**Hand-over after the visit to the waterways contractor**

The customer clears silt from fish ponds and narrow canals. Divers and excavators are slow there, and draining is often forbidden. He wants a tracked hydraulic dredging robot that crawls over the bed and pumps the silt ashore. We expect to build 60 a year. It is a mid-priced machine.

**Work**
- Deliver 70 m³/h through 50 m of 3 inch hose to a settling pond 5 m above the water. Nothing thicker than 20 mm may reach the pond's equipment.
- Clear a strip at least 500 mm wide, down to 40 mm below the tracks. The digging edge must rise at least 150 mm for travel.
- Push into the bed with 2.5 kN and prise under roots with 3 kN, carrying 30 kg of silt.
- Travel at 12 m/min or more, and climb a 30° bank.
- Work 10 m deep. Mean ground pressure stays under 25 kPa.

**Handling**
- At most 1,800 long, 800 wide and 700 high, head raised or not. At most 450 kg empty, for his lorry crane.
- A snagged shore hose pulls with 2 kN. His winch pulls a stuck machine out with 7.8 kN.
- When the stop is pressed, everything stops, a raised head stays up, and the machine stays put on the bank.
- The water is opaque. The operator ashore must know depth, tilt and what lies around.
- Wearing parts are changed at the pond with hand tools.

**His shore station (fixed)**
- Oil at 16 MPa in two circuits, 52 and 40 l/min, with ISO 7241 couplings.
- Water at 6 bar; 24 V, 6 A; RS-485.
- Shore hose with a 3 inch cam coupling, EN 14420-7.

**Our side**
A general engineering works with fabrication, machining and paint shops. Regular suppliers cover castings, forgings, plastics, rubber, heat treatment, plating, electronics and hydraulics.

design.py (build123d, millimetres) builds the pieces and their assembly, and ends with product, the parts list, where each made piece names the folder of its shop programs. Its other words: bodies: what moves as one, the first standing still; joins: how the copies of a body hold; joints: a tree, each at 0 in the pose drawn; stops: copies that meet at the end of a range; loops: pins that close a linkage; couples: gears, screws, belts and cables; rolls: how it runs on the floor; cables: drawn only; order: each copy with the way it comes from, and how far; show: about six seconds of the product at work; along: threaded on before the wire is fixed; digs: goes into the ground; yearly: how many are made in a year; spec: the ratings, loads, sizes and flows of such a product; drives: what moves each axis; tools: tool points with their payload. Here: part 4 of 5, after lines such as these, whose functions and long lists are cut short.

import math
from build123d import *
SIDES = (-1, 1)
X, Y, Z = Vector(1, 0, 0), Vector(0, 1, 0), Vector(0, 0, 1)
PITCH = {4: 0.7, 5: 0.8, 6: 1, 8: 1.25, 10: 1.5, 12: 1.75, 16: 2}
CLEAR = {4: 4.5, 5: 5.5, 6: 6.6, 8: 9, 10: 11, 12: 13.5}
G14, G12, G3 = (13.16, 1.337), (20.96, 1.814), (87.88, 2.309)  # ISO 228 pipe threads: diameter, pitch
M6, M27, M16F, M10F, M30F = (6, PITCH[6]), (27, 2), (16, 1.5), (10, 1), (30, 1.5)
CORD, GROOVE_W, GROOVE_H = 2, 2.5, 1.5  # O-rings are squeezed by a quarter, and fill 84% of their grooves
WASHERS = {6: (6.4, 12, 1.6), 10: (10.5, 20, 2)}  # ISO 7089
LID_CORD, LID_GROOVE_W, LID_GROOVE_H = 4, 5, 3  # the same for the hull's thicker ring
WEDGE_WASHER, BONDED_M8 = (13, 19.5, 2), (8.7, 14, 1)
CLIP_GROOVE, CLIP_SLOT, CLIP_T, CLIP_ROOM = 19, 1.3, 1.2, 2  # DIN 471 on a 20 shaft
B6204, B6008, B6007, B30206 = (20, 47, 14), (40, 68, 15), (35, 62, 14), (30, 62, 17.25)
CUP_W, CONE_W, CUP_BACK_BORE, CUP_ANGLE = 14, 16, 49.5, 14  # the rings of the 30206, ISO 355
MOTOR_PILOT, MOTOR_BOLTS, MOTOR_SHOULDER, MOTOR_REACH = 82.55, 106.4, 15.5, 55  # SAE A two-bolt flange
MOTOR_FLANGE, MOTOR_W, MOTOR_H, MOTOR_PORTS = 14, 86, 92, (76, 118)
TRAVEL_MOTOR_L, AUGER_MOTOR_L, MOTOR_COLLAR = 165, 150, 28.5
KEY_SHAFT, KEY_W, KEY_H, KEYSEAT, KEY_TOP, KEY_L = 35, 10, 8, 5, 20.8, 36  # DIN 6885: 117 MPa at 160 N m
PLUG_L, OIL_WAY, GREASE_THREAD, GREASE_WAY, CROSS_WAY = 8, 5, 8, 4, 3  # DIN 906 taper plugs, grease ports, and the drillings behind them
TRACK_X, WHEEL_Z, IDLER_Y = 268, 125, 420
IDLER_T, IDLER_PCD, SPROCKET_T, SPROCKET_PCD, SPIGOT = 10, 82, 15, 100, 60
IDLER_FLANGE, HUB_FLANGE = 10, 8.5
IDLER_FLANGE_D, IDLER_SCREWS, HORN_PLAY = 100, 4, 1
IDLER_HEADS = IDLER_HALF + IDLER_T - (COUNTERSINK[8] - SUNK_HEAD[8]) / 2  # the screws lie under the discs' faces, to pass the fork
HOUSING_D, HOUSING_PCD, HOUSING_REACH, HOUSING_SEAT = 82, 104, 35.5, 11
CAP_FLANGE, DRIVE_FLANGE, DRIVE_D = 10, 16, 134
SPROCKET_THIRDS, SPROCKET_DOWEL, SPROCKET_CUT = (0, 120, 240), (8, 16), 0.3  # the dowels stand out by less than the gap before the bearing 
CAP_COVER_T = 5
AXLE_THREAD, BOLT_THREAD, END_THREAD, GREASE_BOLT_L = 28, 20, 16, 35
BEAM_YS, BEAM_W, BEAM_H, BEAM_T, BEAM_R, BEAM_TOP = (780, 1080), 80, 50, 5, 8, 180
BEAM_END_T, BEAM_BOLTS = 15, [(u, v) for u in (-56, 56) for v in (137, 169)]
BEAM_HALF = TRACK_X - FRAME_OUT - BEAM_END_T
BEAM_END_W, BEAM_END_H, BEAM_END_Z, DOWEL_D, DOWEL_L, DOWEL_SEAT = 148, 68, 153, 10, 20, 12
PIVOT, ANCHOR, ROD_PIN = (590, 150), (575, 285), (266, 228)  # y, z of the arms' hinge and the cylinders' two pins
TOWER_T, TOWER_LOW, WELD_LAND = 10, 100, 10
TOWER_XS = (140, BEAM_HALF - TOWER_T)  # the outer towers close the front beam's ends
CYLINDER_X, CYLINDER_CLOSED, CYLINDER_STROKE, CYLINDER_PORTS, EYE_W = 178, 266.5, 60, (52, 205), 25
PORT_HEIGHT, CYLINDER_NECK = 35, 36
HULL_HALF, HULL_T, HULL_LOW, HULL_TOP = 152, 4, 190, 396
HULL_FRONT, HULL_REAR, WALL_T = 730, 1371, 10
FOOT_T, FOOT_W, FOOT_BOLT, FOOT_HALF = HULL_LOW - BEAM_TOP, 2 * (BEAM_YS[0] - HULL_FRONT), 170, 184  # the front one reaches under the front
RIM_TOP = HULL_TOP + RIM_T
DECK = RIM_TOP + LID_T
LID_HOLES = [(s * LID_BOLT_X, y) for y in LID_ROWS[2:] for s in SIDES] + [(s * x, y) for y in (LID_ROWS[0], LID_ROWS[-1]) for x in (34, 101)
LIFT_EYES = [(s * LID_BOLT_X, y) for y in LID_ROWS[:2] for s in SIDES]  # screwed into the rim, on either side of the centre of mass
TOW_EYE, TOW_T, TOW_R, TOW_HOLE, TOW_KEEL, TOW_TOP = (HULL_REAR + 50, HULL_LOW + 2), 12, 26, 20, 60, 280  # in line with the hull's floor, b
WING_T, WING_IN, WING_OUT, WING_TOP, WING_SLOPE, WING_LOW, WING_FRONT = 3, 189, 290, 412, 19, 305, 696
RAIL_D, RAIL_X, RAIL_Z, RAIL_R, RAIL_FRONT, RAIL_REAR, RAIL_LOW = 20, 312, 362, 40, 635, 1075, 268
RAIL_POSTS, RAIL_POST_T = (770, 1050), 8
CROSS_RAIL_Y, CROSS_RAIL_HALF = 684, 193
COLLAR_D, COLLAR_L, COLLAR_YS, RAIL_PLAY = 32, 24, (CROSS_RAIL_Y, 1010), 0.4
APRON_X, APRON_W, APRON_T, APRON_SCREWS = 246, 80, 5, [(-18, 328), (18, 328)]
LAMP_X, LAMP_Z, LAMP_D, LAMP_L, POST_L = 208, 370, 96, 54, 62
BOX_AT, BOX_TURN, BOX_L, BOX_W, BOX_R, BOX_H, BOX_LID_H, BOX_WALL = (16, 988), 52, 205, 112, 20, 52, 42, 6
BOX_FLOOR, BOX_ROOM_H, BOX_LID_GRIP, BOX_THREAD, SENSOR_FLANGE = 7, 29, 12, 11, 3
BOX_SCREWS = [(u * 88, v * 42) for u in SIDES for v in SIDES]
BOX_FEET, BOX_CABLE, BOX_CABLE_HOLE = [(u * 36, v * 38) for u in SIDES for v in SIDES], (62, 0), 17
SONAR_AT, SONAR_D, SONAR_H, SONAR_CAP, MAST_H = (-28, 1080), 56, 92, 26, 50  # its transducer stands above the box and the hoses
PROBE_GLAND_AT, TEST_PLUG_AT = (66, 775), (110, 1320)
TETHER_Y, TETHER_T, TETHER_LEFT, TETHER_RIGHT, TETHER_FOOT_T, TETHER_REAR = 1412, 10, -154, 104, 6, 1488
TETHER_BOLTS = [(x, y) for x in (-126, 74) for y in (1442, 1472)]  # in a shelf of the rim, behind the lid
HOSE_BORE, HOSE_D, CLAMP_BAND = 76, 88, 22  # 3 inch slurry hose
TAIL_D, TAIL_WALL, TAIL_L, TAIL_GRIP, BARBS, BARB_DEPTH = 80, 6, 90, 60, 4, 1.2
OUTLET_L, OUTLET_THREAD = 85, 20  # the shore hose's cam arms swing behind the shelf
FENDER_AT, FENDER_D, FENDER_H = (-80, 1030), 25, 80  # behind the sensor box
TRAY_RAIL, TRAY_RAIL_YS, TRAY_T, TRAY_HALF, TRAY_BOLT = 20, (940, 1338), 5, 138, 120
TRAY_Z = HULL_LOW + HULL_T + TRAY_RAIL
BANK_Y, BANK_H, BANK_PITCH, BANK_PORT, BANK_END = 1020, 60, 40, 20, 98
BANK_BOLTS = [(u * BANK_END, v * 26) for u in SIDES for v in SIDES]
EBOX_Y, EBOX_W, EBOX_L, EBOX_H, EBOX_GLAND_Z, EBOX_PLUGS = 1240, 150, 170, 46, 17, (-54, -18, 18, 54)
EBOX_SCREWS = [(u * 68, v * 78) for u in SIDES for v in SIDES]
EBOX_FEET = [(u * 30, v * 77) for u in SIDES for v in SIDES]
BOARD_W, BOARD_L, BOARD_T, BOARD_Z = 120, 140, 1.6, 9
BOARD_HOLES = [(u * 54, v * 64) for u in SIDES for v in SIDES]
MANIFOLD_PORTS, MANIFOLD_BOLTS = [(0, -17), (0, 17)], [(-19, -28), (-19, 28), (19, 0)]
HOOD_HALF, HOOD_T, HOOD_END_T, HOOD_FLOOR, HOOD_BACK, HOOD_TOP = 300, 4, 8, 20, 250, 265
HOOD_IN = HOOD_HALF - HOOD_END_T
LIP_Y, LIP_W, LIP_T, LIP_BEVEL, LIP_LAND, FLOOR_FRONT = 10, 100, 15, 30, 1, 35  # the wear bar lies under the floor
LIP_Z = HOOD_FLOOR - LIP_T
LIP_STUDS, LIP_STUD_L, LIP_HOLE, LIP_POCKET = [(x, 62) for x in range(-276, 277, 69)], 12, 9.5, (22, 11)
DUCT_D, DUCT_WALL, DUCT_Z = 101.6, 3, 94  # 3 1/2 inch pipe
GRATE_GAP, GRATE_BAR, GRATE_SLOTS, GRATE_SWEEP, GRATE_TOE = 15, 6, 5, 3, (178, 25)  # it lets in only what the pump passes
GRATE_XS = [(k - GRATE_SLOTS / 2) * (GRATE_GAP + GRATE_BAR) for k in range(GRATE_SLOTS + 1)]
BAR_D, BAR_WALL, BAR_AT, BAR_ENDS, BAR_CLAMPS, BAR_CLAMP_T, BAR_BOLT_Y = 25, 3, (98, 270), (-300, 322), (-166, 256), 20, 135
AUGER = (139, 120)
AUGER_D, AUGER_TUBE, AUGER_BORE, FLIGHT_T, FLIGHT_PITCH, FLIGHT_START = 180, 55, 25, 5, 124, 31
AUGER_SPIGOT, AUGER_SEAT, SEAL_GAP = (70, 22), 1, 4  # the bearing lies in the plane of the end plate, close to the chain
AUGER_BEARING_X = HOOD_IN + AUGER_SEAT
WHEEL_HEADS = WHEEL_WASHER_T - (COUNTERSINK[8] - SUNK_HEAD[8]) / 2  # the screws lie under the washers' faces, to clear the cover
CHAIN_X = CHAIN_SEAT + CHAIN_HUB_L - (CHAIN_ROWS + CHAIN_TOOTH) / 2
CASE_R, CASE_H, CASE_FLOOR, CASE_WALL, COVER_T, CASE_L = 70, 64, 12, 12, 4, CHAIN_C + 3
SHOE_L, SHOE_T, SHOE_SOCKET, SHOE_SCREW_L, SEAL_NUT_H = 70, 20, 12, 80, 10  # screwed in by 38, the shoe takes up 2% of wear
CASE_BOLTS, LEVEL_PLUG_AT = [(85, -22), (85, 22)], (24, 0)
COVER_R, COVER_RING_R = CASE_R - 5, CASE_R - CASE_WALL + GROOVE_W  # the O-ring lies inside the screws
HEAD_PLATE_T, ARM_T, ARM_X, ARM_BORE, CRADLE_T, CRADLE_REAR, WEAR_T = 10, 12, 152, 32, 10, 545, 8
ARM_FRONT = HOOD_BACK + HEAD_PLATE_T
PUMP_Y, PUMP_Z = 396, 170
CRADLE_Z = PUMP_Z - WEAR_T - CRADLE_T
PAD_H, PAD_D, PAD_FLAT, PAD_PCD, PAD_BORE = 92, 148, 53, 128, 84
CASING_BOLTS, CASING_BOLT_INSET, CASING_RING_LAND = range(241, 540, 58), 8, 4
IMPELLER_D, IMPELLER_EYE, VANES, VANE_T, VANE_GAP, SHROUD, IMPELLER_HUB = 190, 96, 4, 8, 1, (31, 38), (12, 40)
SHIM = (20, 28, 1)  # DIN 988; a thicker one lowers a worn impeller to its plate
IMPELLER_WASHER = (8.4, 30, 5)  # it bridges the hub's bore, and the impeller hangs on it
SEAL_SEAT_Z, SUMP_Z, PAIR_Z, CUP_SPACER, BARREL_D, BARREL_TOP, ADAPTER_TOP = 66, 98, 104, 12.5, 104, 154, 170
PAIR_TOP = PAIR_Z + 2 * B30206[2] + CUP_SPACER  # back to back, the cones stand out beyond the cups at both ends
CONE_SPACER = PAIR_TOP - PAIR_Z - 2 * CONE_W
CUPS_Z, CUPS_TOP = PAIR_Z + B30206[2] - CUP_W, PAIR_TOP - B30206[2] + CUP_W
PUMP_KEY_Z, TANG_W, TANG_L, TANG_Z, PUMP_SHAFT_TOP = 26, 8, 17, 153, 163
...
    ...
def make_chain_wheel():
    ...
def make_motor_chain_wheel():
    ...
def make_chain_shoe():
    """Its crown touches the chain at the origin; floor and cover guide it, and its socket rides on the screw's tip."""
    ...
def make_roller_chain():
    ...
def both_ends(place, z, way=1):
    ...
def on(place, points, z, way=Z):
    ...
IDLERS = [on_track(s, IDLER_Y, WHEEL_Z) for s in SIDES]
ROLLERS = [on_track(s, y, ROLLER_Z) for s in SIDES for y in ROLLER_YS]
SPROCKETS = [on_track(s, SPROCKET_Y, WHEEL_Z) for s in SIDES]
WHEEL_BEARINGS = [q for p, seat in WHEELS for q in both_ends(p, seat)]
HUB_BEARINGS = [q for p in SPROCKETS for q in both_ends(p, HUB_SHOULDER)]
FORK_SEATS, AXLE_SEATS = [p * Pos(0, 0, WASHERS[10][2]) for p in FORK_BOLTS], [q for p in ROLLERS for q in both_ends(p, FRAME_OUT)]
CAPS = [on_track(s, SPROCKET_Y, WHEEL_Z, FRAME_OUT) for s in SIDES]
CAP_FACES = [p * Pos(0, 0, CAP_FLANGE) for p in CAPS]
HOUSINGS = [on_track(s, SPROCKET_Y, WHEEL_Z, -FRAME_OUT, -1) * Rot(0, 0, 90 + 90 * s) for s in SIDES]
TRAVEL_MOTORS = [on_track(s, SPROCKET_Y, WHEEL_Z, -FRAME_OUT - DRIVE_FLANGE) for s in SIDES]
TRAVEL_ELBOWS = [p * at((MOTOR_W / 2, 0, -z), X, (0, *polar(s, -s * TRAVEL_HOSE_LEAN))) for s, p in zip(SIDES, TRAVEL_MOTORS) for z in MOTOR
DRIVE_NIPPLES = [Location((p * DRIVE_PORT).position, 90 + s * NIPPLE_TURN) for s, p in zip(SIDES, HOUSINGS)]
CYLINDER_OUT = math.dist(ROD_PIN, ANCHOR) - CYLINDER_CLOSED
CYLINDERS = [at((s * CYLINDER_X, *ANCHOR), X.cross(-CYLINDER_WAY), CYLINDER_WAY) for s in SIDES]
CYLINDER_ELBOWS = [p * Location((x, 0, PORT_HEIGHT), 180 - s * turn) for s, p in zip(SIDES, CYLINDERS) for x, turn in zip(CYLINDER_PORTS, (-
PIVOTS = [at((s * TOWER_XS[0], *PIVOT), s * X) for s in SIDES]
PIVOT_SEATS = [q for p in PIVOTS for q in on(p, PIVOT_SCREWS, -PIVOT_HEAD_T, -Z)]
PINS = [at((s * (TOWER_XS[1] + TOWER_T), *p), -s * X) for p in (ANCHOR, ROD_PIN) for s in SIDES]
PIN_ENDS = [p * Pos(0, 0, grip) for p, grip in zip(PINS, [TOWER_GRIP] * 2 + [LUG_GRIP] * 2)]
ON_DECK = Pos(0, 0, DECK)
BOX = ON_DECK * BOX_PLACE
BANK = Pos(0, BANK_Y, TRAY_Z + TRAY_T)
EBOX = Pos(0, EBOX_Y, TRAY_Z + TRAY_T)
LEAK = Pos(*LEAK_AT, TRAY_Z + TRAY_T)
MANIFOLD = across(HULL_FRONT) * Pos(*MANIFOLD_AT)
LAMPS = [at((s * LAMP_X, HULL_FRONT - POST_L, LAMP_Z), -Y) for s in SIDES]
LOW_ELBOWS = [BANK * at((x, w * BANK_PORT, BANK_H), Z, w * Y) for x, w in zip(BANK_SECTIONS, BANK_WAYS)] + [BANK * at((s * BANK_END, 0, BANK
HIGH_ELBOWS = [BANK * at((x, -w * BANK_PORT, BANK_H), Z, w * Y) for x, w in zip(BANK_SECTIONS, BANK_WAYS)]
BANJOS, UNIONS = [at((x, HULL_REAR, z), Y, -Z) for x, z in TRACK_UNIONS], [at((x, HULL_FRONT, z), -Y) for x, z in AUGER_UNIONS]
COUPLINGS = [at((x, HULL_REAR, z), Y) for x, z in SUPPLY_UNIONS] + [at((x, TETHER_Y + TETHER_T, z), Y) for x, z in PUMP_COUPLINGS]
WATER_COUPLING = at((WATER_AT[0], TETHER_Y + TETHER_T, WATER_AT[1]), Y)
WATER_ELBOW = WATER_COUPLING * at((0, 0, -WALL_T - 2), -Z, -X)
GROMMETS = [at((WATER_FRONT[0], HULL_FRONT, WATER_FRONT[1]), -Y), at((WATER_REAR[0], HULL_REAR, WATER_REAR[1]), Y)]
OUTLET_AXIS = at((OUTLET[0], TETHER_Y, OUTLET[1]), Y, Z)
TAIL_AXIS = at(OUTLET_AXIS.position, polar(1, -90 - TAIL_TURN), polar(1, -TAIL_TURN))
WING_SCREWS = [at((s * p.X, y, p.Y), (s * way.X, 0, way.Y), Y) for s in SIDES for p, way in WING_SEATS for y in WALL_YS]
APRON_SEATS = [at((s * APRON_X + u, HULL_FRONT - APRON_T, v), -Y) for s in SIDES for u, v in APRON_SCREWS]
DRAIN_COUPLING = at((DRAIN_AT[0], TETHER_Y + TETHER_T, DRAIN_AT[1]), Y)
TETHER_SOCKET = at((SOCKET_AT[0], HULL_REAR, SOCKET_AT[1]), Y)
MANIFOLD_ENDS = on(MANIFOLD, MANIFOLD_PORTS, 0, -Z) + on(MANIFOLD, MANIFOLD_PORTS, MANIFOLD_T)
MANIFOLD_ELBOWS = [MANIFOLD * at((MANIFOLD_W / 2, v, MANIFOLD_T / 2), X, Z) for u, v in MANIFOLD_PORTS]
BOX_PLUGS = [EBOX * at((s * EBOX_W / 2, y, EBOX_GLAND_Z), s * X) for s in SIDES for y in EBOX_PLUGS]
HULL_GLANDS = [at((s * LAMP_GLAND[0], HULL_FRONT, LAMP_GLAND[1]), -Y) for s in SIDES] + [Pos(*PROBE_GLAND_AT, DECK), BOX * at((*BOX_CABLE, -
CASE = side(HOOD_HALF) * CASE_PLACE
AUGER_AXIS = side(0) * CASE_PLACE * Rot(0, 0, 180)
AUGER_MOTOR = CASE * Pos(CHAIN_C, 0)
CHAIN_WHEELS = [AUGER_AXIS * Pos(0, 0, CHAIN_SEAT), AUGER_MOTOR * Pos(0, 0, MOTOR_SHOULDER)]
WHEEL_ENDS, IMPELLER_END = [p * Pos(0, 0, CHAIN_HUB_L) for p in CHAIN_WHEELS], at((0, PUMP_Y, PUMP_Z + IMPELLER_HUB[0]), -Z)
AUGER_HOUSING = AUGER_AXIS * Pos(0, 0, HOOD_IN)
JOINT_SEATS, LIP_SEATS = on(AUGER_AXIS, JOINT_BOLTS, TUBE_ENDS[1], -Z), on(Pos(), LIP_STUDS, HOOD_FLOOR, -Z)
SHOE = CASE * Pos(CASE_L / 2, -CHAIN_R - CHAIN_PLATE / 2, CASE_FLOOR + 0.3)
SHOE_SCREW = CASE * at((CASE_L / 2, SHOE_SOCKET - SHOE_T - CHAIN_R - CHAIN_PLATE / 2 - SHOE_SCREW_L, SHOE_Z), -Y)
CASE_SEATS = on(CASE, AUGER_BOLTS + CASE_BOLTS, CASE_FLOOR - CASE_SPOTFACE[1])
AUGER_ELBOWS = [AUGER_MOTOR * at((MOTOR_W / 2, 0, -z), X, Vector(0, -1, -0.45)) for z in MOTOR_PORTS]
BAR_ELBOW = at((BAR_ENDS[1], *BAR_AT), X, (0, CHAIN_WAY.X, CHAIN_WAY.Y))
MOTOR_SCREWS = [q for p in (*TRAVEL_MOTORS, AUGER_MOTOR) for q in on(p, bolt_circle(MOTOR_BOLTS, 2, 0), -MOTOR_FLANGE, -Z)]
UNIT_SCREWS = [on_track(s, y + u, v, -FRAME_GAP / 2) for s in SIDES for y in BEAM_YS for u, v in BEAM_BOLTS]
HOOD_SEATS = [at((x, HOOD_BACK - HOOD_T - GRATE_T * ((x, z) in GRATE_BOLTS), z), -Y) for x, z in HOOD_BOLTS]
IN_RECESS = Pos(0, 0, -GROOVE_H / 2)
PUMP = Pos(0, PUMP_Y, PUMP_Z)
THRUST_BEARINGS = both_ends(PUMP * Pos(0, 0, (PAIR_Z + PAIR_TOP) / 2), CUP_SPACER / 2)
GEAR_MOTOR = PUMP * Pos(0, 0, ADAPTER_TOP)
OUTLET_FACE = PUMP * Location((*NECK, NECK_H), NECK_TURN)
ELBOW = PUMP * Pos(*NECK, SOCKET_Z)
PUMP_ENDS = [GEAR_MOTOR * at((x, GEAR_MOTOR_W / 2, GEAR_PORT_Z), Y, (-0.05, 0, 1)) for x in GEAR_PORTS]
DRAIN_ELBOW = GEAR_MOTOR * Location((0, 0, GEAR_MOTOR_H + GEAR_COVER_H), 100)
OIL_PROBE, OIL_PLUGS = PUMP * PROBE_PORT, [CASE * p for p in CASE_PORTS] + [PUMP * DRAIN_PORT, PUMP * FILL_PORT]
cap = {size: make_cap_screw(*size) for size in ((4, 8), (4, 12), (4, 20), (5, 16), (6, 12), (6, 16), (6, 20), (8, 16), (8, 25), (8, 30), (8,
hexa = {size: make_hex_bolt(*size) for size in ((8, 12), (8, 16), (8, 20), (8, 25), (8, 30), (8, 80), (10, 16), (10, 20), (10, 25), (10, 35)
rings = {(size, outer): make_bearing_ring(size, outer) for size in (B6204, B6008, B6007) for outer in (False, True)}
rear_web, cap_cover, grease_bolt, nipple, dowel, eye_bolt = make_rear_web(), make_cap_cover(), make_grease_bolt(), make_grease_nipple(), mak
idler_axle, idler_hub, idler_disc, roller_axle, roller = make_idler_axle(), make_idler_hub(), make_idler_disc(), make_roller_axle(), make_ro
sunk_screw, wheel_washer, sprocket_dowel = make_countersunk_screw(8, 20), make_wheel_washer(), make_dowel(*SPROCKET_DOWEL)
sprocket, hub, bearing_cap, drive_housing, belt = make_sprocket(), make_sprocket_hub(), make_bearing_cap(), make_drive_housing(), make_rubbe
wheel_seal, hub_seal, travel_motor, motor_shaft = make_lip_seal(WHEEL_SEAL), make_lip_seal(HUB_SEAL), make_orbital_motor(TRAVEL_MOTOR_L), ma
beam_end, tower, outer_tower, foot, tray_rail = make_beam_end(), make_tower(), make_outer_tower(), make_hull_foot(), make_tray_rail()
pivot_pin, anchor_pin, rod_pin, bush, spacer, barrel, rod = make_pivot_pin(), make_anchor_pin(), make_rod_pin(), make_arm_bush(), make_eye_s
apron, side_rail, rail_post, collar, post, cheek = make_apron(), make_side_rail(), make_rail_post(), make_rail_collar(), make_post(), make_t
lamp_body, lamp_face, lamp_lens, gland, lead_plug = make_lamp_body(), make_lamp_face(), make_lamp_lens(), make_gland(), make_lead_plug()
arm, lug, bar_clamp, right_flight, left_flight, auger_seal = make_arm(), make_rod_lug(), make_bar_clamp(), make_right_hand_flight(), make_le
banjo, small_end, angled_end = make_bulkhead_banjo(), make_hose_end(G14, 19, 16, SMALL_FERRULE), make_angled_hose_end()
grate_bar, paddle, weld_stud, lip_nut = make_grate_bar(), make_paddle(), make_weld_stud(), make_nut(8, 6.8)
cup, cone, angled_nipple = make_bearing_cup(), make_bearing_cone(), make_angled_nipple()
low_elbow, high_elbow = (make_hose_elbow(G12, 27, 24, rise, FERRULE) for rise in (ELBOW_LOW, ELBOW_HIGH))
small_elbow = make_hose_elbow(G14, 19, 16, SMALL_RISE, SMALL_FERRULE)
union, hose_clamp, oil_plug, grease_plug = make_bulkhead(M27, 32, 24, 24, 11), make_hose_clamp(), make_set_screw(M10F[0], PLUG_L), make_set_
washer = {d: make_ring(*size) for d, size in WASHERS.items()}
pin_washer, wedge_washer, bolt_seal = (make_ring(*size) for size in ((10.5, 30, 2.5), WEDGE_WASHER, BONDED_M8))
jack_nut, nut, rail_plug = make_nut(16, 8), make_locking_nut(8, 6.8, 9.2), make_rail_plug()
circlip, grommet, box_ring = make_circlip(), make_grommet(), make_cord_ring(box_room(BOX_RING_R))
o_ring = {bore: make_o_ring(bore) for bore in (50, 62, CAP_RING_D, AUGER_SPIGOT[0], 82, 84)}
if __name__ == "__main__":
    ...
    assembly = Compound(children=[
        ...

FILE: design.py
        *[q * Pos(*hole) * sunk_screw for p in IDLERS for q in both_ends(p, IDLER_HEADS) for hole in bolt_circle(IDLER_PCD, IDLER_SCREWS)],  # Idler screw
        *[p * roller_axle for p in ROLLERS],  # Roller axle
        *[p * roller for p in ROLLERS],  # Roller
        *[p * hexa[10, 25] for p in AXLE_SEATS[::2]],  # Roller bolt
        *[p * rings[B6204, False] for p in WHEEL_BEARINGS],  # Wheel bearing inner
        *[p * rings[B6204, True] for p in WHEEL_BEARINGS],  # Wheel bearing outer
        *[p * Pos(0, 0, B6204[2]) * circlip for p in WHEEL_BEARINGS],  # Wheel circlip
        *[p * Pos(0, 0, B6204[2] + CLIP_ROOM + 0.5) * wheel_seal for p in WHEEL_BEARINGS],  # Wheel seal
        *[p * hub for p in SPROCKETS],  # Sprocket hub
        *[q * sprocket_dowel for p in SPROCKETS for q in on(p, SPROCKET_DOWELS, -SPROCKET_T / 2 - HUB_FLANGE)],  # Sprocket dowel
        *[p * Location((0, 0, -SPROCKET_T / 2), a) * sprocket for p in SPROCKETS for a in SPROCKET_THIRDS],  # Sprocket
        *[q * hexa[8, 25] for p in SPROCKETS for q in on(p, SPROCKET_HOLES, SPROCKET_T / 2)],  # Sprocket screw
        *[p * rings[B6008, False] for p in HUB_BEARINGS],  # Hub bearing inner
        *[p * rings[B6008, True] for p in HUB_BEARINGS],  # Hub bearing outer
        *[p * at((0, 0, -1), -Z) * hub_seal for p in HUB_BEARINGS],  # Hub seal
        *[p * bearing_cap for p in CAPS],  # Bearing cap
        *[p * IN_RECESS * o_ring[CAP_RING_D] for p in CAP_FACES],  # Cap O-ring
        *[p * cap_cover for p in CAP_FACES],  # Cap cover
        *[q * cap[8, 25] for p in CAP_FACES for q in on(p, bolt_circle(HOUSING_PCD, 4), CAP_COVER_T)],  # Cap screw
        *[p * nipple for p in [q * Pos(0, 0, CAP_COVER_T) for q in CAP_FACES] + [q * PIVOT_PORT for q in PIVOTS] + [AUGER_AXIS * STUB_PORT]],  # Grease nipple
        *[p * angled_nipple for p in DRIVE_NIPPLES],  # Angled grease nipple
        *[p * drive_housing for p in HOUSINGS],  # Drive housing
        *[q * cap[8, 16] for p in HOUSINGS for q in on(p, DRIVE_HOLES, DRIVE_FLANGE - COUNTERBORE[1])],  # Housing screw
        *[p * travel_motor for p in TRAVEL_MOTORS],  # Travel motor
        *[p * motor_shaft for p in TRAVEL_MOTORS],  # Travel motor shaft
        *[p * Pos(0, 0, GROOVE_H / 2) * o_ring[82] for p in (*TRAVEL_MOTORS, AUGER_MOTOR)],  # Motor O-ring
        *[p * wedge_washer for p in MOTOR_SCREWS + UNIT_SCREWS],  # Wedge washer
        *[p * Pos(0, 0, WEDGE_WASHER[2]) * cap[12, 30] for p in MOTOR_SCREWS],  # Motor screw
        *[side(s * TRACK_X) * Pos(IDLER_Y, WHEEL_Z) * belt for s in SIDES],  # Rubber track

        at((0, BEAM_YS[0], BEAM_TOP), -Z) * make_front_beam(),  # Front beam-1
        at((0, BEAM_YS[1], BEAM_TOP), -Z) * make_cross_beam(),  # Cross beam-1
        *[p * Pos(y, 0) * beam_end for y in BEAM_YS for p in pair(BEAM_HALF, BEAM_END_T)],  # Beam end
        *[at((s * (BEAM_HALF + BEAM_END_T - DOWEL_SEAT), y, BEAM_END_Z), s * X) * dowel for y in BEAM_YS for s in SIDES],  # Track dowel
        *[p * Pos(0, 0, WEDGE_WASHER[2]) * cap[12, 25] for p in UNIT_SCREWS],  # Track unit screw
        *[p * tower for p in pair(TOWER_XS[0], TOWER_T)],  # Tower
        *[p * outer_tower for p in pair(TOWER_XS[1], TOWER_T)],  # Outer tower
        *[at((s * FOOT_BOLT, y, BEAM_TOP - BEAM_T), -Z) * cap[10, 16] for y in BEAM_YS for s in SIDES],  # Hull screw

        Pos(0, HULL_REAR - WALL_T, 0) * make_hull_tub(),  # Hull tub-1
        across(HULL_FRONT + WALL_T) * make_front_wall(),  # Front wall-1
        across(HULL_REAR) * make_rear_wall(),  # Rear wall-1
        side(-TOW_T / 2) * make_tow_lug(),  # Tow lug-1
        *[Pos(0, y, BEAM_TOP) * foot for y in BEAM_YS],  # Hull foot
        *[Pos(0, y, TRAY_Z) * tray_rail for y in TRAY_RAIL_YS],  # Tray rail
        Pos(0, 0, HULL_TOP) * make_hull_rim(),  # Hull rim-1
        Pos(0, 0, RIM_TOP - LID_GROOVE_H / 2) * make_cord_ring(hatch(LID_RING_MARGIN), LID_CORD),  # Lid O-ring-1
        Pos(0, 0, RIM_TOP) * make_lid(),  # Lid-1
        ON_DECK * Pos(*FENDER_AT) * make_hose_fender(),  # Hose fender-1
        *[p * hexa[8, 20] for p in on(ON_DECK, LID_HOLES, 0)],  # Lid bolt
        *[at((*p, DECK), Z, Y) * eye_bolt for p in LIFT_EYES],  # Eye bolt
        Pos(0, WING_FRONT, 0) * make_right_wing(),  # Right wing-1
        Pos(0, WING_FRONT, 0) * make_left_wing(),  # Left wing-1
        *[p * washer[6] for p in WING_SCREWS + APRON_SEATS],  # Sheet washer
        *[p * Pos(0, 0, WASHERS[6][2]) * cap[6, 12] for p in WING_SCREWS],  # Wing screw
        *[p * grommet for p in GROMMETS],  # Hose grommet
        *[Pos(s * RAIL_X, 0, 0) * side_rail for s in SIDES],  # Side rail
        *[at((s * RAIL_X, *p[1:]), way) * rail_plug for s in SIDES for p, way in zip(SIDE_RAIL[::2], (Y, -Z))],  # Rail plug
        *[at((s * RAIL_X, y, RAIL_Z), -s * Y, s * X) * rail_post for s in SIDES for y in RAIL_POSTS],  # Rail post
        *[at((s * RAIL_X, y - COLLAR_L / 2, RAIL_Z), Y) * collar for s in SIDES for y in COLLAR_YS],  # Rail collar
        Pos(0, CROSS_RAIL_Y, 0) * make_cross_rail(),  # Cross rail-1
        *[Pos(s * APRON_X, 0, 0) * apron for s in SIDES],  # Apron
        *[p * Pos(0, 0, WASHERS[6][2]) * cap[6, 16] for p in APRON_SEATS],  # Apron screw
        *[p * Pos(0, 0, -POST_L) * post for p in LAMPS],  # Post
        *[p * at((0, 0, -POST_L - WALL_T), -Z) * hexa[8, 80] for p in LAMPS],  # Post bolt
        *[p * lamp_body for p in LAMPS],  # Lamp body
        *[p * Pos(0, 0, LAMP_L - 8) * lamp_lens for p in LAMPS],  # Lamp lenses
        *[p * Pos(0, 0, LAMP_L - 7) * lamp_face for p in LAMPS],  # Lamp face
        Pos(0, 0, RIM_TOP) * make_tether_foot(),  # Tether foot-1
        across(TETHER_Y + TETHER_T) * make_tether_plate(),  # Tether plate-1
        *[side(x) * cheek for x in CHEEK_XS],  # Tether cheek
        OUTLET_AXIS * make_outlet_pipe(),  # Outlet pipe-1
        OUTLET_AXIS * Pos(0, 0, OUTLET_L - OUTLET_THREAD) * make_outlet_coupling(),  # Outlet coupling-1
        TAIL_AXIS * make_hose_tail(),  # Hose tail-1
        TAIL_AXIS * Pos(0, 0, TAIL_ROOT) * make_ring(HOSE_BORE - 0.4, HOSE_D, TAIL_GRIP),  # Hose cuff-1
        *[TAIL_AXIS * Location((0, 0, TAIL_ROOT + 4 + k * (CLAMP_BAND + 6)), 90) * hose_clamp for k in range(2)],  # Hose clamp
        *[Pos(*p, TETHER_LOW) * hexa[8, 16] for p in TETHER_BOLTS],  # Tether bolt
        *[BOX * Pos(0, 0, z) * IN_RECESS * box_ring for z in (GROOVE_H, BOX_H)],  # Box O-ring
        BOX * make_sensor_box(),  # Sensor box-1
        BOX * Pos(BOX_FEET[0][0], 0, BOX_FLOOR) * make_flanged_sensor(40, 50, 24, [(0, v) for u, v in BOX_FEET[:2]], CLEAR[5]),  # Inertial unit-1
        *[p * cap[5, 16] for p in on(BOX, BOX_FEET[:2], BOX_FLOOR + SENSOR_FLANGE) + on(BOX, BOX_FEET[2:], BOX_FLOOR)],  # Box foot screw
        BOX * Pos(0, 0, BOX_H) * make_sensor_box_lid(),  # Sensor box lid-1
        *[p * cap[4, 20] for p in on(BOX, BOX_SCREWS, BOX_H + BOX_LID_GRIP)],  # Box lid screw
        BOX * DEPTH_PORT * make_stem_sensor(G14, 22, 24, 20),  # Depth sensor-1
        ON_DECK * Pos(*SONAR_AT) * make_sonar_mast(),  # Sonar mast-1
        ON_DECK * Pos(*SONAR_AT, MAST_H) * make_sonar(),  # Sonar-1
        ON_DECK * Pos(*TEST_PLUG_AT) * make_plug(G14, 18),  # Test plug-1

        Pos(0, 0, TRAY_Z) * make_tray(),  # Tray-1
        *[Pos(*p, TRAY_Z + TRAY_T) * cap[6, 16] for p in TRAY_HOLES],  # Tray screw
        BANK * make_valve_bank(),  # Valve bank-1
        *[p * cap[8, 16] for p in on(BANK, BANK_BOLTS, -TRAY_T, -Z)],  # Bank screw
        EBOX * make_electrical_box(),  # Electrical box-1
        EBOX * Pos(0, 0, BOARD_Z) * make_valve_board(),  # Valve board-1
        *[p * cap[4, 8] for p in on(EBOX, EBOX_FEET, 3) + on(EBOX, BOARD_HOLES, BOARD_Z + BOARD_T) + on(LEAK, [(0, s * 14) for s in SIDES], 3)],  # Electrics screw
        EBOX * Pos(0, 0, EBOX_H) * make_electrical_lid(),  # Electrical box lid-1
        *[p * cap[4, 12] for p in on(EBOX, EBOX_SCREWS, EBOX_H + 3)],  # Electrical lid screw
        LEAK * make_flanged_sensor(16, 16, 14, [(0, s * 14) for s in SIDES], CLEAR[4]),  # Leak probe-1
        *[p * lead_plug for p in BOX_PLUGS],  # Lead plug
        *[p * gland for p in HULL_GLANDS],  # Cable gland
        *[p * low_elbow for p in LOW_ELBOWS + AUGER_ELBOWS],  # Hose elbow
        *[p * low_elbow for p in (BAR_ELBOW, WATER_ELBOW)],  # Water hose elbow

        *[p * high_elbow for p in HIGH_ELBOWS + TRAVEL_ELBOWS],  # Long hose elbow
        *[p * banjo for p in BANJOS],  # Bulkhead banjo
        *[p * angled_end for p in PUMP_ENDS],  # Angled hose end
        *[p * union for p in UNIONS],  # Bulkhead union
        COUPLINGS[0] * make_bulkhead(M27, 32, 21, 24, 10),  # Bank supply coupling-1
        COUPLINGS[1] * make_bulkhead(M27, 32, 38, 24, 10),  # Bank return coupling-1
        COUPLINGS[2] * make_bulkhead(M27, 32, 29, 24, 13),  # Quick coupling-1
        COUPLINGS[3] * make_bulkhead(M27, 32, 46, 24, 13),  # Return coupling-1
        WATER_COUPLING * make_water_coupling(),  # Water coupling-1
        DRAIN_COUPLING * make_bulkhead(M16F, 22, 22, 14, 6),  # Drain coupling-1
        TETHER_SOCKET * make_bulkhead(M27, 32, 30, 20, 10.4),  # Tether socket-1
        MANIFOLD * Pos(0, 0, GROOVE_H) * IN_RECESS * make_cord_ring(manifold_ring(MANIFOLD_RING_R)),  # Manifold O-ring-1
        MANIFOLD * make_lift_manifold(),  # Lift manifold-1
        *[p * cap[6, 20] for p in on(MANIFOLD, MANIFOLD_BOLTS, -WALL_T, -Z)],  # Manifold screw
        *[p * small_end for p in MANIFOLD_ENDS],  # Small hose end
        *[p * small_elbow for p in (*MANIFOLD_ELBOWS, *CYLINDER_ELBOWS, DRAIN_ELBOW)],  # Small hose elbow

        *[p * barrel for p in CYLINDERS],  # Lift cylinder barrel
        *[p * Pos(CYLINDER_OUT, 0) * rod for p in CYLINDERS],  # Lift cylinder rod
        *[p * pivot_pin for p in PIVOTS],  # Pivot pin
        *[p * cap[6, 16] for p in PIVOT_SEATS],  # Pivot screw
        *[p * anchor_pin for p in PINS[:2]],  # Anchor pin
        *[p * rod_pin for p in PINS[2:]],  # Rod pin
        *[p * pin_washer for p in PIN_ENDS],  # Pin washer
        *[p * Pos(0, 0, 2.5) * hexa[10, 16] for p in PIN_ENDS],  # Pin bolt
        *[at((s * (TOWER_XS[0] + TOWER_T + 0.25), *ANCHOR), s * X) * spacer for s in SIDES],  # Eye spacer
        *[at((s * (ARM_X + ARM_T), *PIVOT), s * X) * bush for s in SIDES],  # Arm bush
        *[p * arm for p in pair(ARM_X, ARM_T)],  # Arm
        *[p * lug for p in pair(TOWER_XS[1], TOWER_T)],  # Rod lug
        across(ARM_FRONT) * make_head_plate(),  # Head plate-1
        Pos(0, PUMP_Y, CRADLE_Z) * make_cradle(),  # Cradle-1
        at((0, ARM_FRONT, DUCT_Z), Y, -Z) * make_suction_pipe(),  # Suction pipe-1
        at((0, PUMP_Y, CRADLE_Z), -Z, Y) * make_suction_neck(),  # Suction neck-1

        Pos(0, 0, 0) * make_hood_shell(),  # Hood shell-1
        side(-HOOD_HALF) * make_idle_end_plate(),  # Idle end plate-1
        side(HOOD_IN) * make_drive_end_plate(),  # Drive end plate-1
        *[p * weld_stud for p in LIP_SEATS],  # Wear bar stud
        Pos(0, 0, LIP_Z) * make_wear_bar(),  # Wear bar-1
        *[p * Pos(0, 0, LIP_T - LIP_POCKET[1]) * lip_nut for p in LIP_SEATS],  # Wear bar nut
        across(HOOD_BACK - HOOD_T) * make_grate(),  # Grate-1
        *[side(x - GRATE_BAR / 2) * grate_bar for x in GRATE_XS],  # Grate bar
        *[p * washer[10] for p in HOOD_SEATS],  # Hood washer
        *[p * Pos(0, 0, WASHERS[10][2]) * hexa[10, 20] for p in HOOD_SEATS],  # Hood bolt
        Pos(0, *BAR_AT) * make_spray_bar(),  # Spray bar-1
        at((BAR_ENDS[0], *BAR_AT), -X) * make_plug(G12, 26),  # Bar plug-1
        *[side(x) * bar_clamp for x in BAR_CLAMPS],  # Bar clamp
        *[Pos(x, BAR_BOLT_Y, HOOD_TOP + CLAMP_TAIL) * hexa[8, 30] for x in BAR_CLAMPS],  # Clamp bolt
        *[at((x, BAR_BOLT_Y, HOOD_TOP - HOOD_T), -Z) * nut for x in BAR_CLAMPS],  # Clamp nut
        *[at((x, BAR_AT[0] - BAR_D / 2 - 12, BAR_AT[1]), -Y) * hexa[8, 12] for x in BAR_CLAMPS],  # Bar set bolt
        AUGER_AXIS * make_auger_tube(),  # Auger tube-1
        *[at((-FLIGHT_START - (3 - k) * FLIGHT_PITCH / 2, *AUGER), X, Z * (-1) ** k) * right_flight for k in range(3)],  # Right-hand flight
        *[at((FLIGHT_START + k * FLIGHT_PITCH / 2, *AUGER), X, -Z * (-1) ** k) * left_flight for k in range(3)],  # Left-hand flight
        *[at((0, *AUGER), s * Y) * paddle for s in SIDES],  # Paddle
        AUGER_AXIS * make_auger_flange(),  # Auger flange-1
        *[p * hexa[8, 20] for p in JOINT_SEATS],  # Auger flange bolt
        AUGER_AXIS * make_auger_stub(),  # Auger stub-1
        *[p * hexa[8, 16] for p in on(AUGER_AXIS, STUB_BOLTS, STUB_FACE, -Z)],  # Stub bolt
        AUGER_AXIS * Pos(0, 0, IDLE_SEAT - B6204[2]) * rings[B6204, False],  # Wheel bearing inner-17
        AUGER_AXIS * Pos(0, 0, IDLE_SEAT - B6204[2]) * rings[B6204, True],  # Wheel bearing outer-17
        AUGER_AXIS * at((0, 0, IDLE_SEALS[0]), -Z) * wheel_seal,  # Wheel seal-17
        AUGER_AXIS * at((0, 0, IDLE_SEALS[1]), -Z) * wheel_seal,  # Wheel seal-18
        AUGER_AXIS * at((0, 0, PLUG_SEAT), -Z) * make_core_plug(),  # Core plug-1
        AUGER_HOUSING * make_auger_housing(),  # Auger housing-1
        *[p * auger_seal for p in both_ends(AUGER_HOUSING * Pos(0, 0, SEAL_GAP_Z), SEAL_GAP / 2)],  # Auger seal
        *[AUGER_HOUSING * p * grease_plug for p in GREASE_PLACES],  # Grease plug
        AUGER_AXIS * Pos(0, 0, AUGER_BEARING_X) * rings[B6007, False],  # Auger bearing inner-1
        AUGER_AXIS * Pos(0, 0, AUGER_BEARING_X) * rings[B6007, True],  # Auger bearing outer-1
        AUGER_AXIS * make_auger_shaft(),  # Auger shaft-1
        AUGER_HOUSING * Pos(0, 0, BORE_CLIP_Z) * make_bore_circlip(),  # Auger circlip-1
        AUGER_AXIS * make_wheel_spacer(),  # Wheel spacer-1
        AUGER_AXIS * Pos(0, 0, HOOD_HALF + GROOVE_W / 2) * o_ring[AUGER_SPIGOT[0]],  # End plate O-ring-1
        AUGER_AXIS * at((KEY_SHAFT / 2 - KEYSEAT, 0, SHAFT_KEY_X), X, Z) * make_key(KEY_W, KEY_H, KEY_L),  # Auger key-1
        CASE * make_chain_case(),  # Chain case-1
        *[p * bolt_seal for p in CASE_SEATS],  # Bolt seal
        *[p * Pos(0, 0, BONDED_M8[2]) * cap[8, 25] for p in CASE_SEATS[:4]],  # Auger housing bolt
        *[p * Pos(0, 0, BONDED_M8[2]) * cap[8, 16] for p in CASE_SEATS[4:]],  # Case bolt
        AUGER_MOTOR * make_orbital_motor(AUGER_MOTOR_L),  # Auger motor-1
        AUGER_MOTOR * motor_shaft,  # Auger motor shaft-1
        CHAIN_WHEELS[0] * make_chain_wheel(),  # Chain wheel-1
        CHAIN_WHEELS[1] * make_motor_chain_wheel(),  # Motor chain wheel-1
        *[p * wheel_washer for p in WHEEL_ENDS],  # Wheel washer
        *[p * Pos(0, 0, WHEEL_HEADS) * sunk_screw for p in WHEEL_ENDS],  # Wheel screw
        IMPELLER_END * make_ring(*IMPELLER_WASHER),  # End washer-1
        IMPELLER_END * Pos(0, 0, IMPELLER_WASHER[2]) * hexa[8, 16],  # End bolt-1
        side(CHAIN_X) * CASE_PLACE * make_roller_chain(),  # Roller chain-1
        SHOE * make_chain_shoe(),  # Chain shoe-1
        SHOE_SCREW * make_set_screw(12, SHOE_SCREW_L),  # Shoe screw-1
        CASE * SHOE_PORT * make_nut(12, SEAL_NUT_H),  # Shoe nut-1
        *[p * oil_plug for p in OIL_PLUGS],  # Oil plug
        CASE * Pos(0, 0, CASE_H) * IN_RECESS * make_cord_ring(case_outline(COVER_RING_R)),  # Cover O-ring-1
        CASE * Pos(0, 0, CASE_H) * make_case_cover(),  # Case cover-1
        *[p * cap[4, 12] for p in on(CASE, COVER_HOLES, CASE_H + COVER_T)],  # Cover screw
        CASE * Pos(*LEVEL_PLUG_AT, CASE_H + COVER_T) * make_plug(M10F, 14, COVER_T),  # Level plug-1

        PUMP * Pos(0, 0, -WEAR_T) * make_wear_plate(),  # Wear plate-1
        PUMP * Pos(0, 0, GROOVE_H) * IN_RECESS * make_cord_ring(casing_mouth(CASING_RING_LAND)),  # Volute O-ring-1
        PUMP * make_pump_casing(),  # Pump casing-1
        *[p * cap[8, 30] for p in on(PUMP, CASING_HOLES, -WEAR_T - CRADLE_T, -Z)],  # Casing screw
        PUMP * Pos(0, 0, PAD_H) * IN_RECESS * o_ring[84],  # Casing O-ring-1
        PUMP * make_bearing_housing(),  # Bearing housing-1
        *[p * cap[8, 30] for p in on(PUMP, PAD_HOLES, FLANGE_TOP)],  # Pump housing screw
        PUMP * make_pump_shaft(),  # Pump shaft-1
        *[p * cone for p in THRUST_BEARINGS],  # Thrust bearing inner
        *[p * cup for p in THRUST_BEARINGS],  # Thrust bearing outer
        PUMP * Pos(0, 0, PAIR_Z + CONE_W) * make_ring(B30206[0] + 0.1, 38, CONE_SPACER),  # Cone spacer-1
        PUMP * Pos(0, 0, CUPS_Z + CUP_W) * make_ring(54, B30206[1] - 0.1, CUP_SPACER),  # Cup spacer-1
        PUMP * Pos(0, 0, PAIR_TOP) * make_lock_nut(),  # Bearing nut-1
        PUMP * Pos(0, 0, SEAL_SEAT_Z) * make_ring(SEAL_D + 1.5, *SEAL_SEAT),  # Seal seat-1
        PUMP * Pos(0, 0, SEAL_Z) * make_seal_head(),  # Seal head-1
        PUMP * Pos(0, 0, IMPELLER_HUB[1]) * make_ring(*SHIM),  # Impeller shim-1
        PUMP * at((PUMP_NOSE / 2 - PUMP_KEYSEAT, 0, PUMP_KEY_Z), X, Z) * make_key(PUMP_KEY, PUMP_KEY, PUMP_KEY_L),  # Impeller key-1
        PUMP * make_impeller(),  # Impeller-1
        PUMP * Pos(0, 0, BARREL_TOP) * IN_RECESS * o_ring[62],  # Adapter O-ring-1
        PUMP * make_motor_adapter(),  # Motor adapter-1
        GEAR_MOTOR * IN_RECESS * o_ring[50],  # Pump motor O-ring-1
        OIL_PROBE * make_oil_probe(),  # Oil probe-1
        GEAR_MOTOR * make_gear_motor(),  # Pump motor-1
        GEAR_MOTOR * make_gear_motor_cover(),  # Pump motor cover-1
        GEAR_MOTOR * make_gear_motor_shaft(),  # Pump motor shaft-1
        *[p * hexa[10, 120] for p in on(GEAR_MOTOR, GEAR_BOLTS, GEAR_MOTOR_H + GEAR_COVER_H)],  # Pump motor bolt
        *[OUTLET_FACE * Pos(0, 0, z) * o_ring[RISER_RING_D] for z in (-GROOVE_H / 2, RISER_FLANGE_T + RISER_RING_Z)],  # Riser O-ring
        OUTLET_FACE * make_riser_flange(),  # Riser flange-1
        OUTLET_FACE * Pos(0, 0, RISER_FLANGE_T) * make_riser(),  # Riser-1
        *[p * cap[8, 25] for p in on(OUTLET_FACE, RISER_BOLTS, RISER_FLANGE_T)],  # Riser screw
        ELBOW * make_discharge_elbow(),  # Discharge elbow-1
        ELBOW * at((PINCH[0], -PINCH[1], PINCH[2]), -Y) * cap[8, 60],  # Pinch screw-1
    ])


# ================================================================ product
def n(name, *numbers):
    return [f"{name}-{k}" for k in numbers or (1,)]


def batch(name, size, k=0):
    """The k-th run of size copies."""
    return n(name, *range(k * size + 1, (k + 1) * size + 1))


def made(material, finish, *names):
    return {name: {"folder": name.lower().replace(" ", "_").replace("-", "_"), "material": material, "finish": finish} for name in names}


def standard(size, *names, material="stainless steel 304"):
    return {name: {"bought": size, "finish": "stainless steel", "material": material} for name in names}


def unit(name, material, finish, grams, *threads):
    return {"bought": name, "material": material, "finish": finish, "grams": grams, **({"threads": list(threads)} if threads else {})}


def thread(size, start, way, length, male=False):
    return {"male": male, "d": size[0], "pitch": size[1], "from": list(start), "to": list(Vector(start) + way * length)}


def stud(size, length=10):
    return thread(size, (0, 0, 0), -Z, length, True)


def put(copies, way=None, travel=60):
    return {"put": copies, **({"from": list(way), "travel": travel} if way else {})}


def along(copies, places, travel=40):
    """Each copy comes in along its own axis."""
    return [put([c], p.z_axis.direction, travel) for c, p in zip(copies, places)]


def group(name, *parts):
    return {"group": name, "steps": [step for part in parts for step in (part if isinstance(part, list) else [part])]}


def with_washer(screw, washer, place):
    """The washer is slid onto its screw first, and the two go in as one."""
    return group(screw, put([screw]), put([washer], -place.z_axis.direction, 40))


def bearing(name, k=1):
    return n(f"{name} inner", k) + n(f"{name} outer", k)


def end(body, place, point, way):
    """Where a hose or cable leaves a fitting, and the way it leaves."""
    return [body, list((place * Pos(Vector(point))).position), list((place * at((0, 0, 0), way)).z_axis.direction)]


def line(d, finish, first, *rest):
    """A hose or cable from one end to the other; points between are (body, x, y, z), with a direction where it matters."""
    *between, last = rest
    spots = [Vector(first[1]), *[Vector(*p[1:4]) for p in between], Vector(last[1])]
    ways = [((b - a).normalized() + (c - b).normalized()).normalized() for a, b, c in zip(spots, spots[1:], spots[2:])]
    middle = [[p[0], list(p[1:4]), list(Vector(p[4]).normalized() if len(p) > 4 else w)] for p, w in zip(between, ways)]
    return {"d": d, "finish": finish, "through": [first, *middle, [last[0], last[1], [-v for v in last[2]]]]}


STEEL, BLACK, RED, BRAID = "stainless steel", "black rubber", "#c8161a paint", "stainless steel"
FITTING = ("steel", "#c9bd72 paint")
HANDS = ("right", "left")
F, H = "frame", "head"

pieces = {
    **made("stainless steel 304", STEEL, "Inner frame plate", "Outer frame plate", "Frame roof", "Frame web", "Rear web", "Fork leg", "Crosshead", "Idler hub", "Bearing cap", "Cap cover", "Drive housing",
           "Front beam", "Cross beam", "Beam end", "Tower", "Outer tower", "Hull tub", "Front wall", "Rear wall", "Tow lug", "Hull foot", "Tray rail", "Hull rim", "Lid", "Right wing", "Left wing", "Side rail", "Rail post",
           "Rail collar", "Cross rail", "Apron", "Post", "Tether foot", "Tether plate", "Tether cheek", "Outlet pipe", "Tray", "Arm", "Rod lug", "Head plate", "Cradle", "Suction pipe", "Suction neck", "Hood shell", "Grate",
           "Idle end plate", "Drive end plate", "Spray bar", "Bar clamp", "Right-hand flight", "Left-hand flight", "Auger housing", "Riser flange", "Riser", "Hose tail", "Hose fender", "Grate bar", "Paddle",
           "Auger flange", "Wheel spacer"),
    **made("stainless steel 420", STEEL, "Roller", "Roller axle", "Idler axle", "Sprocket hub", "Pivot pin", "Anchor pin", "Rod pin", "Auger shaft", "Auger stub"),
    **made("wear steel 450 HB", "dark grey paint", "Idler disc", "Sprocket", "Wear plate"),
    **made("wear steel 450 HB", "#c4c8c8 paint", "Wear bar"),
    **made("phosphor bronze", "bronze", "Arm bush", "Eye spacer"),
    **made("aluminium 6061-T6", "#d5d9e2 anodised aluminium", "Chain case", "Case cover"),
    **made("aluminium 6061-T6", "#a9a57c anodised aluminium", "Lift manifold"),
    **made("aluminium 6061-T6", "#23283a anodised aluminium", "Sensor box"),
    **made("aluminium 6061-T6", "#35703c anodised aluminium", "Sensor box lid"),
    **made("stainless steel 304", "#b8935e paint", "Auger tube"),
    **made("cast iron", RED, "Pump casing"),
    **made("ductile iron", RED, "Bearing housing", "Motor adapter"),
    **made("stainless steel 420", STEEL, "Impeller"),
    **made("alloy steel 42CrMo4", "nickel", "Pump shaft"),
    **made("FR4", "green", "Valve board"),
    **standard("ISO4762 M4x8", "Electrics screw"), **standard("ISO4762 M4x12", "Electrical lid screw", "Cover screw"), **standard("ISO4762 M4x20", "Box lid screw"),
    **standard("ISO4762 M5x16", "Box foot screw"),
    **standard("ISO4762 M6x12", "Wing screw"), **standard("ISO4762 M6x16", "Tray screw", "Apron screw", "Pivot screw"), **standard("ISO4762 M6x20", "Manifold screw"),
    **standard("ISO4762 M8x16", "Housing screw", "Bank screw", "Case bolt"), **standard("ISO4762 M8x25", "Riser screw", "Cap screw", "Auger housing bolt"),
    **standard("ISO4762 M8x30", "Casing screw", "Pump housing screw"), **standard("ISO4762 M8x60", "Pinch screw"),
    **standard("ISO10642 M8x20", "Idler screw"),  # set with medium thread lock
    **standard("ISO4762 M10x16", "Hull screw"), **standard("ISO4762 M12x25", "Track unit screw"), **standard("ISO4762 M12x30", "Motor screw"),
    **standard("ISO4017 M8x12", "Bar set bolt"), **standard("ISO4017 M8x16", "Stub bolt", "Tether bolt"), **standard("ISO4017 M8x20", "Lid bolt", "Auger flange bolt"),
    **standard("ISO4017 M8x25", "Sprocket screw"), **standard("ISO4017 M8x30", "Clamp bolt"), **standard("ISO4017 M8x80", "Post bolt"),
    **standard("ISO4017 M10x16", "Pin bolt"), **standard("ISO4017 M10x20", "Hood bolt"), **standard("ISO4017 M10x25", "Roller bolt"), **standard("ISO4017 M10x35", "Fork bolt"),
    **standard("ISO4017 M10x120", "Pump motor bolt"), **standard("ISO4017 M16x80", "Tension screw"),
    **standard("ISO4026 M6x6", "Grease plug"), **standard("ISO4026 M12x80", "Shoe screw"), **standard("ISO2338 10x20", "Track dowel"), **standard("ISO2338 8x16", "Sprocket dowel"),
    **standard("ISO4035 M16", "Tension lock nut"), **standard("ISO7040 M8", "Clamp nut"), **standard("ISO4032 M8", "Wear bar nut"),
    **standard("ISO7089 M6", "Sheet washer"), **standard("ISO7089 M10", "Fork washer", "Hood washer"),
    **{name: {"bought": f"ORING {bore}x{CORD}", "material": "rubber NBR", "finish": BLACK}
       for name, bore in (("Pump motor O-ring", 50), ("Adapter O-ring", 62), ("End plate O-ring", AUGER_SPIGOT[0]), ("Cap O-ring", CAP_RING_D), ("Motor O-ring", 82), ("Riser O-ring", RISER_RING_D), ("Casing O-ring", 84))},
    "Grease bolt": unit("hollow hexagon bolt M10 x 35 with grease nipple, A2", "stainless steel 304", STEEL, 32, stud((10, PITCH[10]), GREASE_BOLT_L)),
    "Grease nipple": unit("grease nipple DIN 71412 A, M6, stainless", "stainless steel 304", STEEL, 4, stud(M6, 5.5)),
    "Angled grease nipple": unit("grease nipple DIN 71412 C, 90 degrees, M6, stainless", "stainless steel 304", STEEL, 8, stud(M6, 5.5)),
    "Wear bar stud": unit("weld stud M8 x 12, ISO 13918 PT, stainless A2", "stainless steel 304", STEEL, 4.2, thread((8, PITCH[8]), (0, 0, 2), Z, LIP_STUD_L - 2, True)),
    "Core plug": unit("cup plug DIN 443, 40 x 9, stainless", "stainless steel 304", STEEL, 25),
    "Eye bolt": unit("eye bolt DIN580 M12, 340 kg, stainless A2", "stainless steel 304", STEEL, 163, stud((12, PITCH[12]), EYE_BOLT_L)),
    "Oil plug": unit("taper plug DIN 906 M10 x 1, stainless", "stainless steel 304", STEEL, 4, stud(M10F, PLUG_L)),
    "Level plug": unit("short screw plug M10 x 1 with seal, stainless", "stainless steel 304", STEEL, 6, stud(M10F, COVER_T)),
    "Shoe nut": unit("sealing lock nut M12 with polyamide ring, stainless", "stainless steel 304", STEEL, 14, thread((12, PITCH[12]), (0, 0, 0), Z, SEAL_NUT_H)),
    "Chain shoe": unit("arc shoe of a chain tensioner, for 12B-2, UHMW polyethylene", "HDPE", "black plastic", 58),
    "End bolt": unit("hexagon bolt M8 x 16 with locking patch DIN 267-28, A2", "stainless steel 304", STEEL, 12, stud((8, PITCH[8]), 16)),
    "Wheel screw": unit("countersunk socket screw M8 x 20 to ISO 10642 with locking patch DIN 267-28, A2", "stainless steel 304", STEEL, 10, thread((8, PITCH[8]), (0, 0, -5), -Z, 15, True)),
    "Lid O-ring": unit("O-ring 590 x 4, nbr", "rubber NBR", BLACK, 29),
    "Cover O-ring": unit("O-ring 262 x 2, nbr", "rubber NBR", BLACK, 3.2),
    "Volute O-ring": unit("O-ring 252 x 2, nbr", "rubber NBR", BLACK, 3.2),
    "Box O-ring": unit("O-ring 160 x 2, nbr", "rubber NBR", BLACK, 2),
    "Manifold O-ring": unit("O-ring 71 x 2, nbr", "rubber NBR", BLACK, 0.9),
    "Bolt seal": unit("bonded seal M8, 8.7 x 14 x 1, nitrile, 400 bar", "stainless steel 316", STEEL, 0.6),
    "Wedge washer": unit("wedge-locking washer pair M12, 13 x 19.5 x 2, stainless A4, surface hardened", "stainless steel 316", STEEL, 2.4),
    "Wheel circlip": {**unit("shaft circlip DIN 471 20 x 1.2, groove 19 x 1.3", "spring steel", "blackened spring steel", 1.3), "flexible": True},  # pliers spread it
    "Auger circlip": {**unit("bore circlip DIN 472 62 x 2, groove 65 x 2.15", "spring steel", "blackened spring steel", 12), "flexible": True},  # pliers close it
    "Hose grommet": {**unit("slit rubber grommet for a 28 mm hole, 28 x 22.6, 10 mm panel", "rubber", BLACK, 7), "flexible": True},
    "Hose cuff": unit("end of the slurry hose, 76 x 88, corrugated nbr with a wire helix and a stainless braid, 10 bar, bends to R 150", "rubber", BRAID, 250),  # one piece with the hose
    "Outlet coupling": unit("cam coupling EN 14420-7, 3 inch, male, with female thread G3 and thread seal, stainless", "stainless steel 316", STEEL, 1050, thread(G3, (0, 0, 0), Z, OUTLET_THREAD)),
    "Hose clamp": unit("bolt hose clamp 86 to 91, 22 wide, stainless", "stainless steel 304", STEEL, 125),
    "Rail plug": unit("ribbed end plug for tube 20 x 2", "LDPE", "grey plastic", 3),
    "Pin washer": unit("large washer ISO 7093 M10, A2", "stainless steel 304", STEEL, 12),
    "End washer": unit("shaft end washer 8.4 x 30 x 5, A2", "stainless steel 304", STEEL, 26),
    "Wheel washer": unit("shaft end washer 9 x 48 x 6, countersunk for M8, hardened steel", "steel", "steel", 79),
    "Impeller shim": unit("shim ring DIN 988 20 x 28 x 1, stainless", "stainless steel 304", STEEL, 2.4),
    "Wheel bearing inner": unit("stainless ball bearing W6204, clearance C3, open, 20 x 47 x 14", "stainless steel 420", STEEL, 36),  # C3 wherever both rings are pressed
    "Wheel bearing outer": unit("stainless ball bearing W6204, clearance C3, open, 20 x 47 x 14", "stainless steel 420", STEEL, 70),
    "Hub bearing inner": unit("stainless ball bearing W6008, open, 40 x 68 x 15", "stainless steel 420", STEEL, 70),
    "Hub bearing outer": unit("stainless ball bearing W6008, open, 40 x 68 x 15", "stainless steel 420", STEEL, 120),

    "Auger bearing inner": unit("stainless ball bearing W6007, clearance C3, open, 35 x 62 x 14", "stainless steel 420", STEEL, 55),
    "Auger bearing outer": unit("stainless ball bearing W6007, clearance C3, open, 35 x 62 x 14", "stainless steel 420", STEEL, 95),
    "Thrust bearing inner": unit("taper roller bearing 30206, 30 x 62 x 17.25, of a matched pair back to back", "bearing steel 100Cr6", "steel", 154),
    "Thrust bearing outer": unit("taper roller bearing 30206, 30 x 62 x 17.25, of a matched pair back to back", "bearing steel 100Cr6", "steel", 76),
    "Cone spacer": unit("inner spacer ring of the matched pair, 30 x 38 x 15, ground for 0.02 to 0.05 of end play", "steel", "steel", 50),
    "Cup spacer": unit("outer spacer ring of the matched pair, 54 x 62 x 12.5", "steel", "steel", 70),
    "Bearing nut": unit("bearing lock nut KMK6 with locking insert, M30 x 1.5", "steel", "steel", 43, thread(M30F, (0, 0, 0), Z, NUT_H)),
    "Wheel seal": unit("rotary pressure seal 20 x 47 x 7, 5 bar, nbr with a stainless spring", "rubber", BLACK, 18),
    "Hub seal": unit("rotary pressure seal 50 x 72 x 8, 5 bar, nbr with a stainless spring", "rubber", BLACK, 36),
    "Auger seal": unit("rotary pressure seal 40 x 62 x 7, 5 bar, nbr with a stainless spring", "rubber", BLACK, 27),
    "Seal seat": unit("mechanical seal 25 mm, silicon carbide faces", "ceramic", "dark grey", 25),
    "Seal head": unit("mechanical seal 25 mm, silicon carbide faces", "stainless steel", STEEL, 60),
    "Auger key": unit("parallel key DIN6885 A 10 x 8 x 36, steel C45", "steel C45", "steel", 21),
    "Impeller key": unit("parallel key DIN6885 A 6 x 6 x 22, stainless A4", "stainless steel 316", STEEL, 6),
    "Rubber track": unit("rubber track belt 110 x 72 x 33, steel cords and cores", "rubber", "#34322a rubber", 11500),
    "Travel motor": unit("orbital hydraulic motor 200 cm3, 160 bar, SAE A flange, splined shaft SAE 6B", "cast iron", "dark grey paint", 6200, *[thread(G12, (MOTOR_W / 2, 0, -z), -X, 15) for z in MOTOR_PORTS]),
    "Travel motor shaft": unit("orbital hydraulic motor 200 cm3, 160 bar, SAE A flange, splined shaft SAE 6B", "steel", "steel", 600),
    "Auger motor": unit("orbital hydraulic motor 100 cm3, 160 bar, SAE A flange, splined shaft SAE 6B", "cast iron", "#d5d9e6 paint", 5500, *[thread(G12, (MOTOR_W / 2, 0, -z), -X, 15) for z in MOTOR_PORTS]),
    "Auger motor shaft": unit("orbital hydraulic motor 100 cm3, 160 bar, SAE A flange, splined shaft SAE 6B", "steel", "steel", 600, thread((8, PITCH[8]), (0, 0, MOTOR_REACH), -Z, 18)),
    "Pump motor": unit("hydraulic gear motor 20 cm3, group 2, 210 bar, tang shaft", "cast iron", RED, 2700, *[thread(G12, (x, GEAR_MOTOR_W / 2, GEAR_PORT_Z), -Y, 14) for x in GEAR_PORTS]),
    "Pump motor cover": unit("hydraulic gear motor 20 cm3, group 2, 210 bar, tang shaft", "cast iron", "steel", 900, thread(G14, (0, 0, GEAR_MOTOR_H + GEAR_COVER_H), -Z, 13)),
    "Pump motor shaft": unit("hydraulic gear motor 20 cm3, group 2, 210 bar, tang shaft", "steel", "steel", 100),
    "Lift cylinder barrel": unit("hydraulic cylinder 40/25 x 60, eye ends for 20 mm pins, 180 bar", "steel", "#2a2a28 paint", 2000, *[thread(G14, (x, 0, PORT_HEIGHT), -Z, 12) for x in CYLINDER_PORTS]),
    "Lift cylinder rod": unit("hydraulic cylinder 40/25 x 60, eye ends for 20 mm pins, 180 bar", "steel, hard chromed", "chrome", 1200),
    "Chain wheel": unit("sprocket 12B-2, 15 teeth, hardened, bore 35, keyway 10", "steel C45", "steel", 1250),
    "Motor chain wheel": unit("sprocket 12B-2, 15 teeth, hardened, splined bore SAE 6B", "steel C45", "steel", 1420),
    "Roller chain": unit("roller chain 12B-2, duplex, 38 pitches", "steel", "steel", 1750),
    "Discharge elbow": unit("3 inch pipe elbow with bored clamp socket, swaged to the slurry hose, stainless", "stainless steel 304", STEEL, 3700, thread((8, PITCH[8]), (PINCH[0], 1.5, PINCH[2]), Y, PINCH[1] - 1.5)),
    "Lamp body": unit("underwater LED lamp 24 V 18 W, IP68, with yoke", "stainless steel 304", STEEL, 850, thread((8, PITCH[8]), (0, 0, 0), Z, 12)),
    "Lamp face": unit("underwater LED lamp 24 V 18 W, IP68, with yoke", "PC", "#1b1d2e plastic", 20),
    "Lamp lenses": unit("underwater LED lamp 24 V 18 W, IP68, with yoke", "PC", "#e6e9f5 plastic", 15),
    "Valve bank": unit("proportional valve bank, 4 sections, 45 l/min, 210 bar, coils 19 ohm 0.8 A for 24 V, with relief, counterbalance and lock valves", "cast iron", "#30445e paint", 14000,
                       *[thread(G12, (*p, BANK_H), -Z, 14) for p in BANK_PORTS], *[thread((8, PITCH[8]), (*p, 0), Z, 14) for p in BANK_BOLTS]),
    "Electrical box": unit("enclosure 150 x 170 x 49, IP67, with brass inserts", "PC", "light grey plastic", 230, *[thread((4, PITCH[4]), (*p, EBOX_H), -Z, 12) for p in EBOX_SCREWS], *[thread((4, PITCH[4]), (*p, BOARD_Z), -Z, 8) for p in BOARD_HOLES],
                           *[thread(M16F, (s * EBOX_W / 2, y, EBOX_GLAND_Z), -s * X, 3) for s in SIDES for y in EBOX_PLUGS]),
    "Electrical box lid": unit("enclosure 150 x 170 x 49, IP67, with brass inserts", "PC", "light grey plastic", 95),
    "Inertial unit": unit("inertial sensor unit, RS-485, 24 V 0.5 W", "aluminium", "black paint", 70),
    "Depth sensor": unit("pressure sensor 0 to 4 bar, G1/4 with seal, RS-485, 24 V 0.3 W", "stainless steel 316", "black paint", 70, stud(G14)),
    "Sonar mast": unit("hollow hexagon extension M16 x 1.5, 50 long, with seal, stainless", "stainless steel 304", STEEL, 280, stud(M16F), thread(M16F, (0, 0, MAST_H), -Z, 13)),
    "Sonar": unit("scanning sonar head, RS-485, 24 V 5 W, bulkhead stem M16 x 1.5 with seal", "aluminium", "#1e4a48 paint", 420, stud(M16F)),
    "Leak probe": unit("water leak probe, 2 wires", "PC", "black plastic", 10),
    "Oil probe": unit("water-in-oil probe M10 x 1 with seal, 2 wires", "stainless steel 316", "black paint", 30, stud(M10F)),
    "Test plug": unit("relief and test plug G1/4 with seal, opens at 0.7 bar, stainless", "stainless steel 304", STEEL, 15, stud(G14)),
    "Bar plug": unit("screw plug G1/2 with seal, stainless", "stainless steel 304", STEEL, 38, stud(G12)),
    "Cable gland": unit("cable gland M16 x 1.5, clamps 5 to 10, IP68, stainless", "stainless steel 304", STEEL, 25, stud(M16F, 8)),
    "Lead plug": unit("panel socket M16 x 1.5 with keyed plug and cable grip, up to 12 pins, 10 A, IP68", "brass", "nickel", 45, stud(M16F, 8)),
    "Hose elbow": unit("crimped swivel hose elbow G1/2, 250 bar", *FITTING, 190, stud(G12)),
    "Long hose elbow": unit("crimped swivel hose elbow G1/2, long drop, 250 bar", *FITTING, 240, stud(G12)),
    "Water hose elbow": unit("crimped swivel hose elbow G1/2, stainless", "stainless steel 316", STEEL, 190, stud(G12)),
    "Angled hose end": unit("crimped swivel hose end G1/2, 45 degrees, 250 bar", *FITTING, 190, stud(G12)),
    "Small hose end": unit("crimped swivel hose end G1/4, 400 bar", *FITTING, 55, stud(G14)),
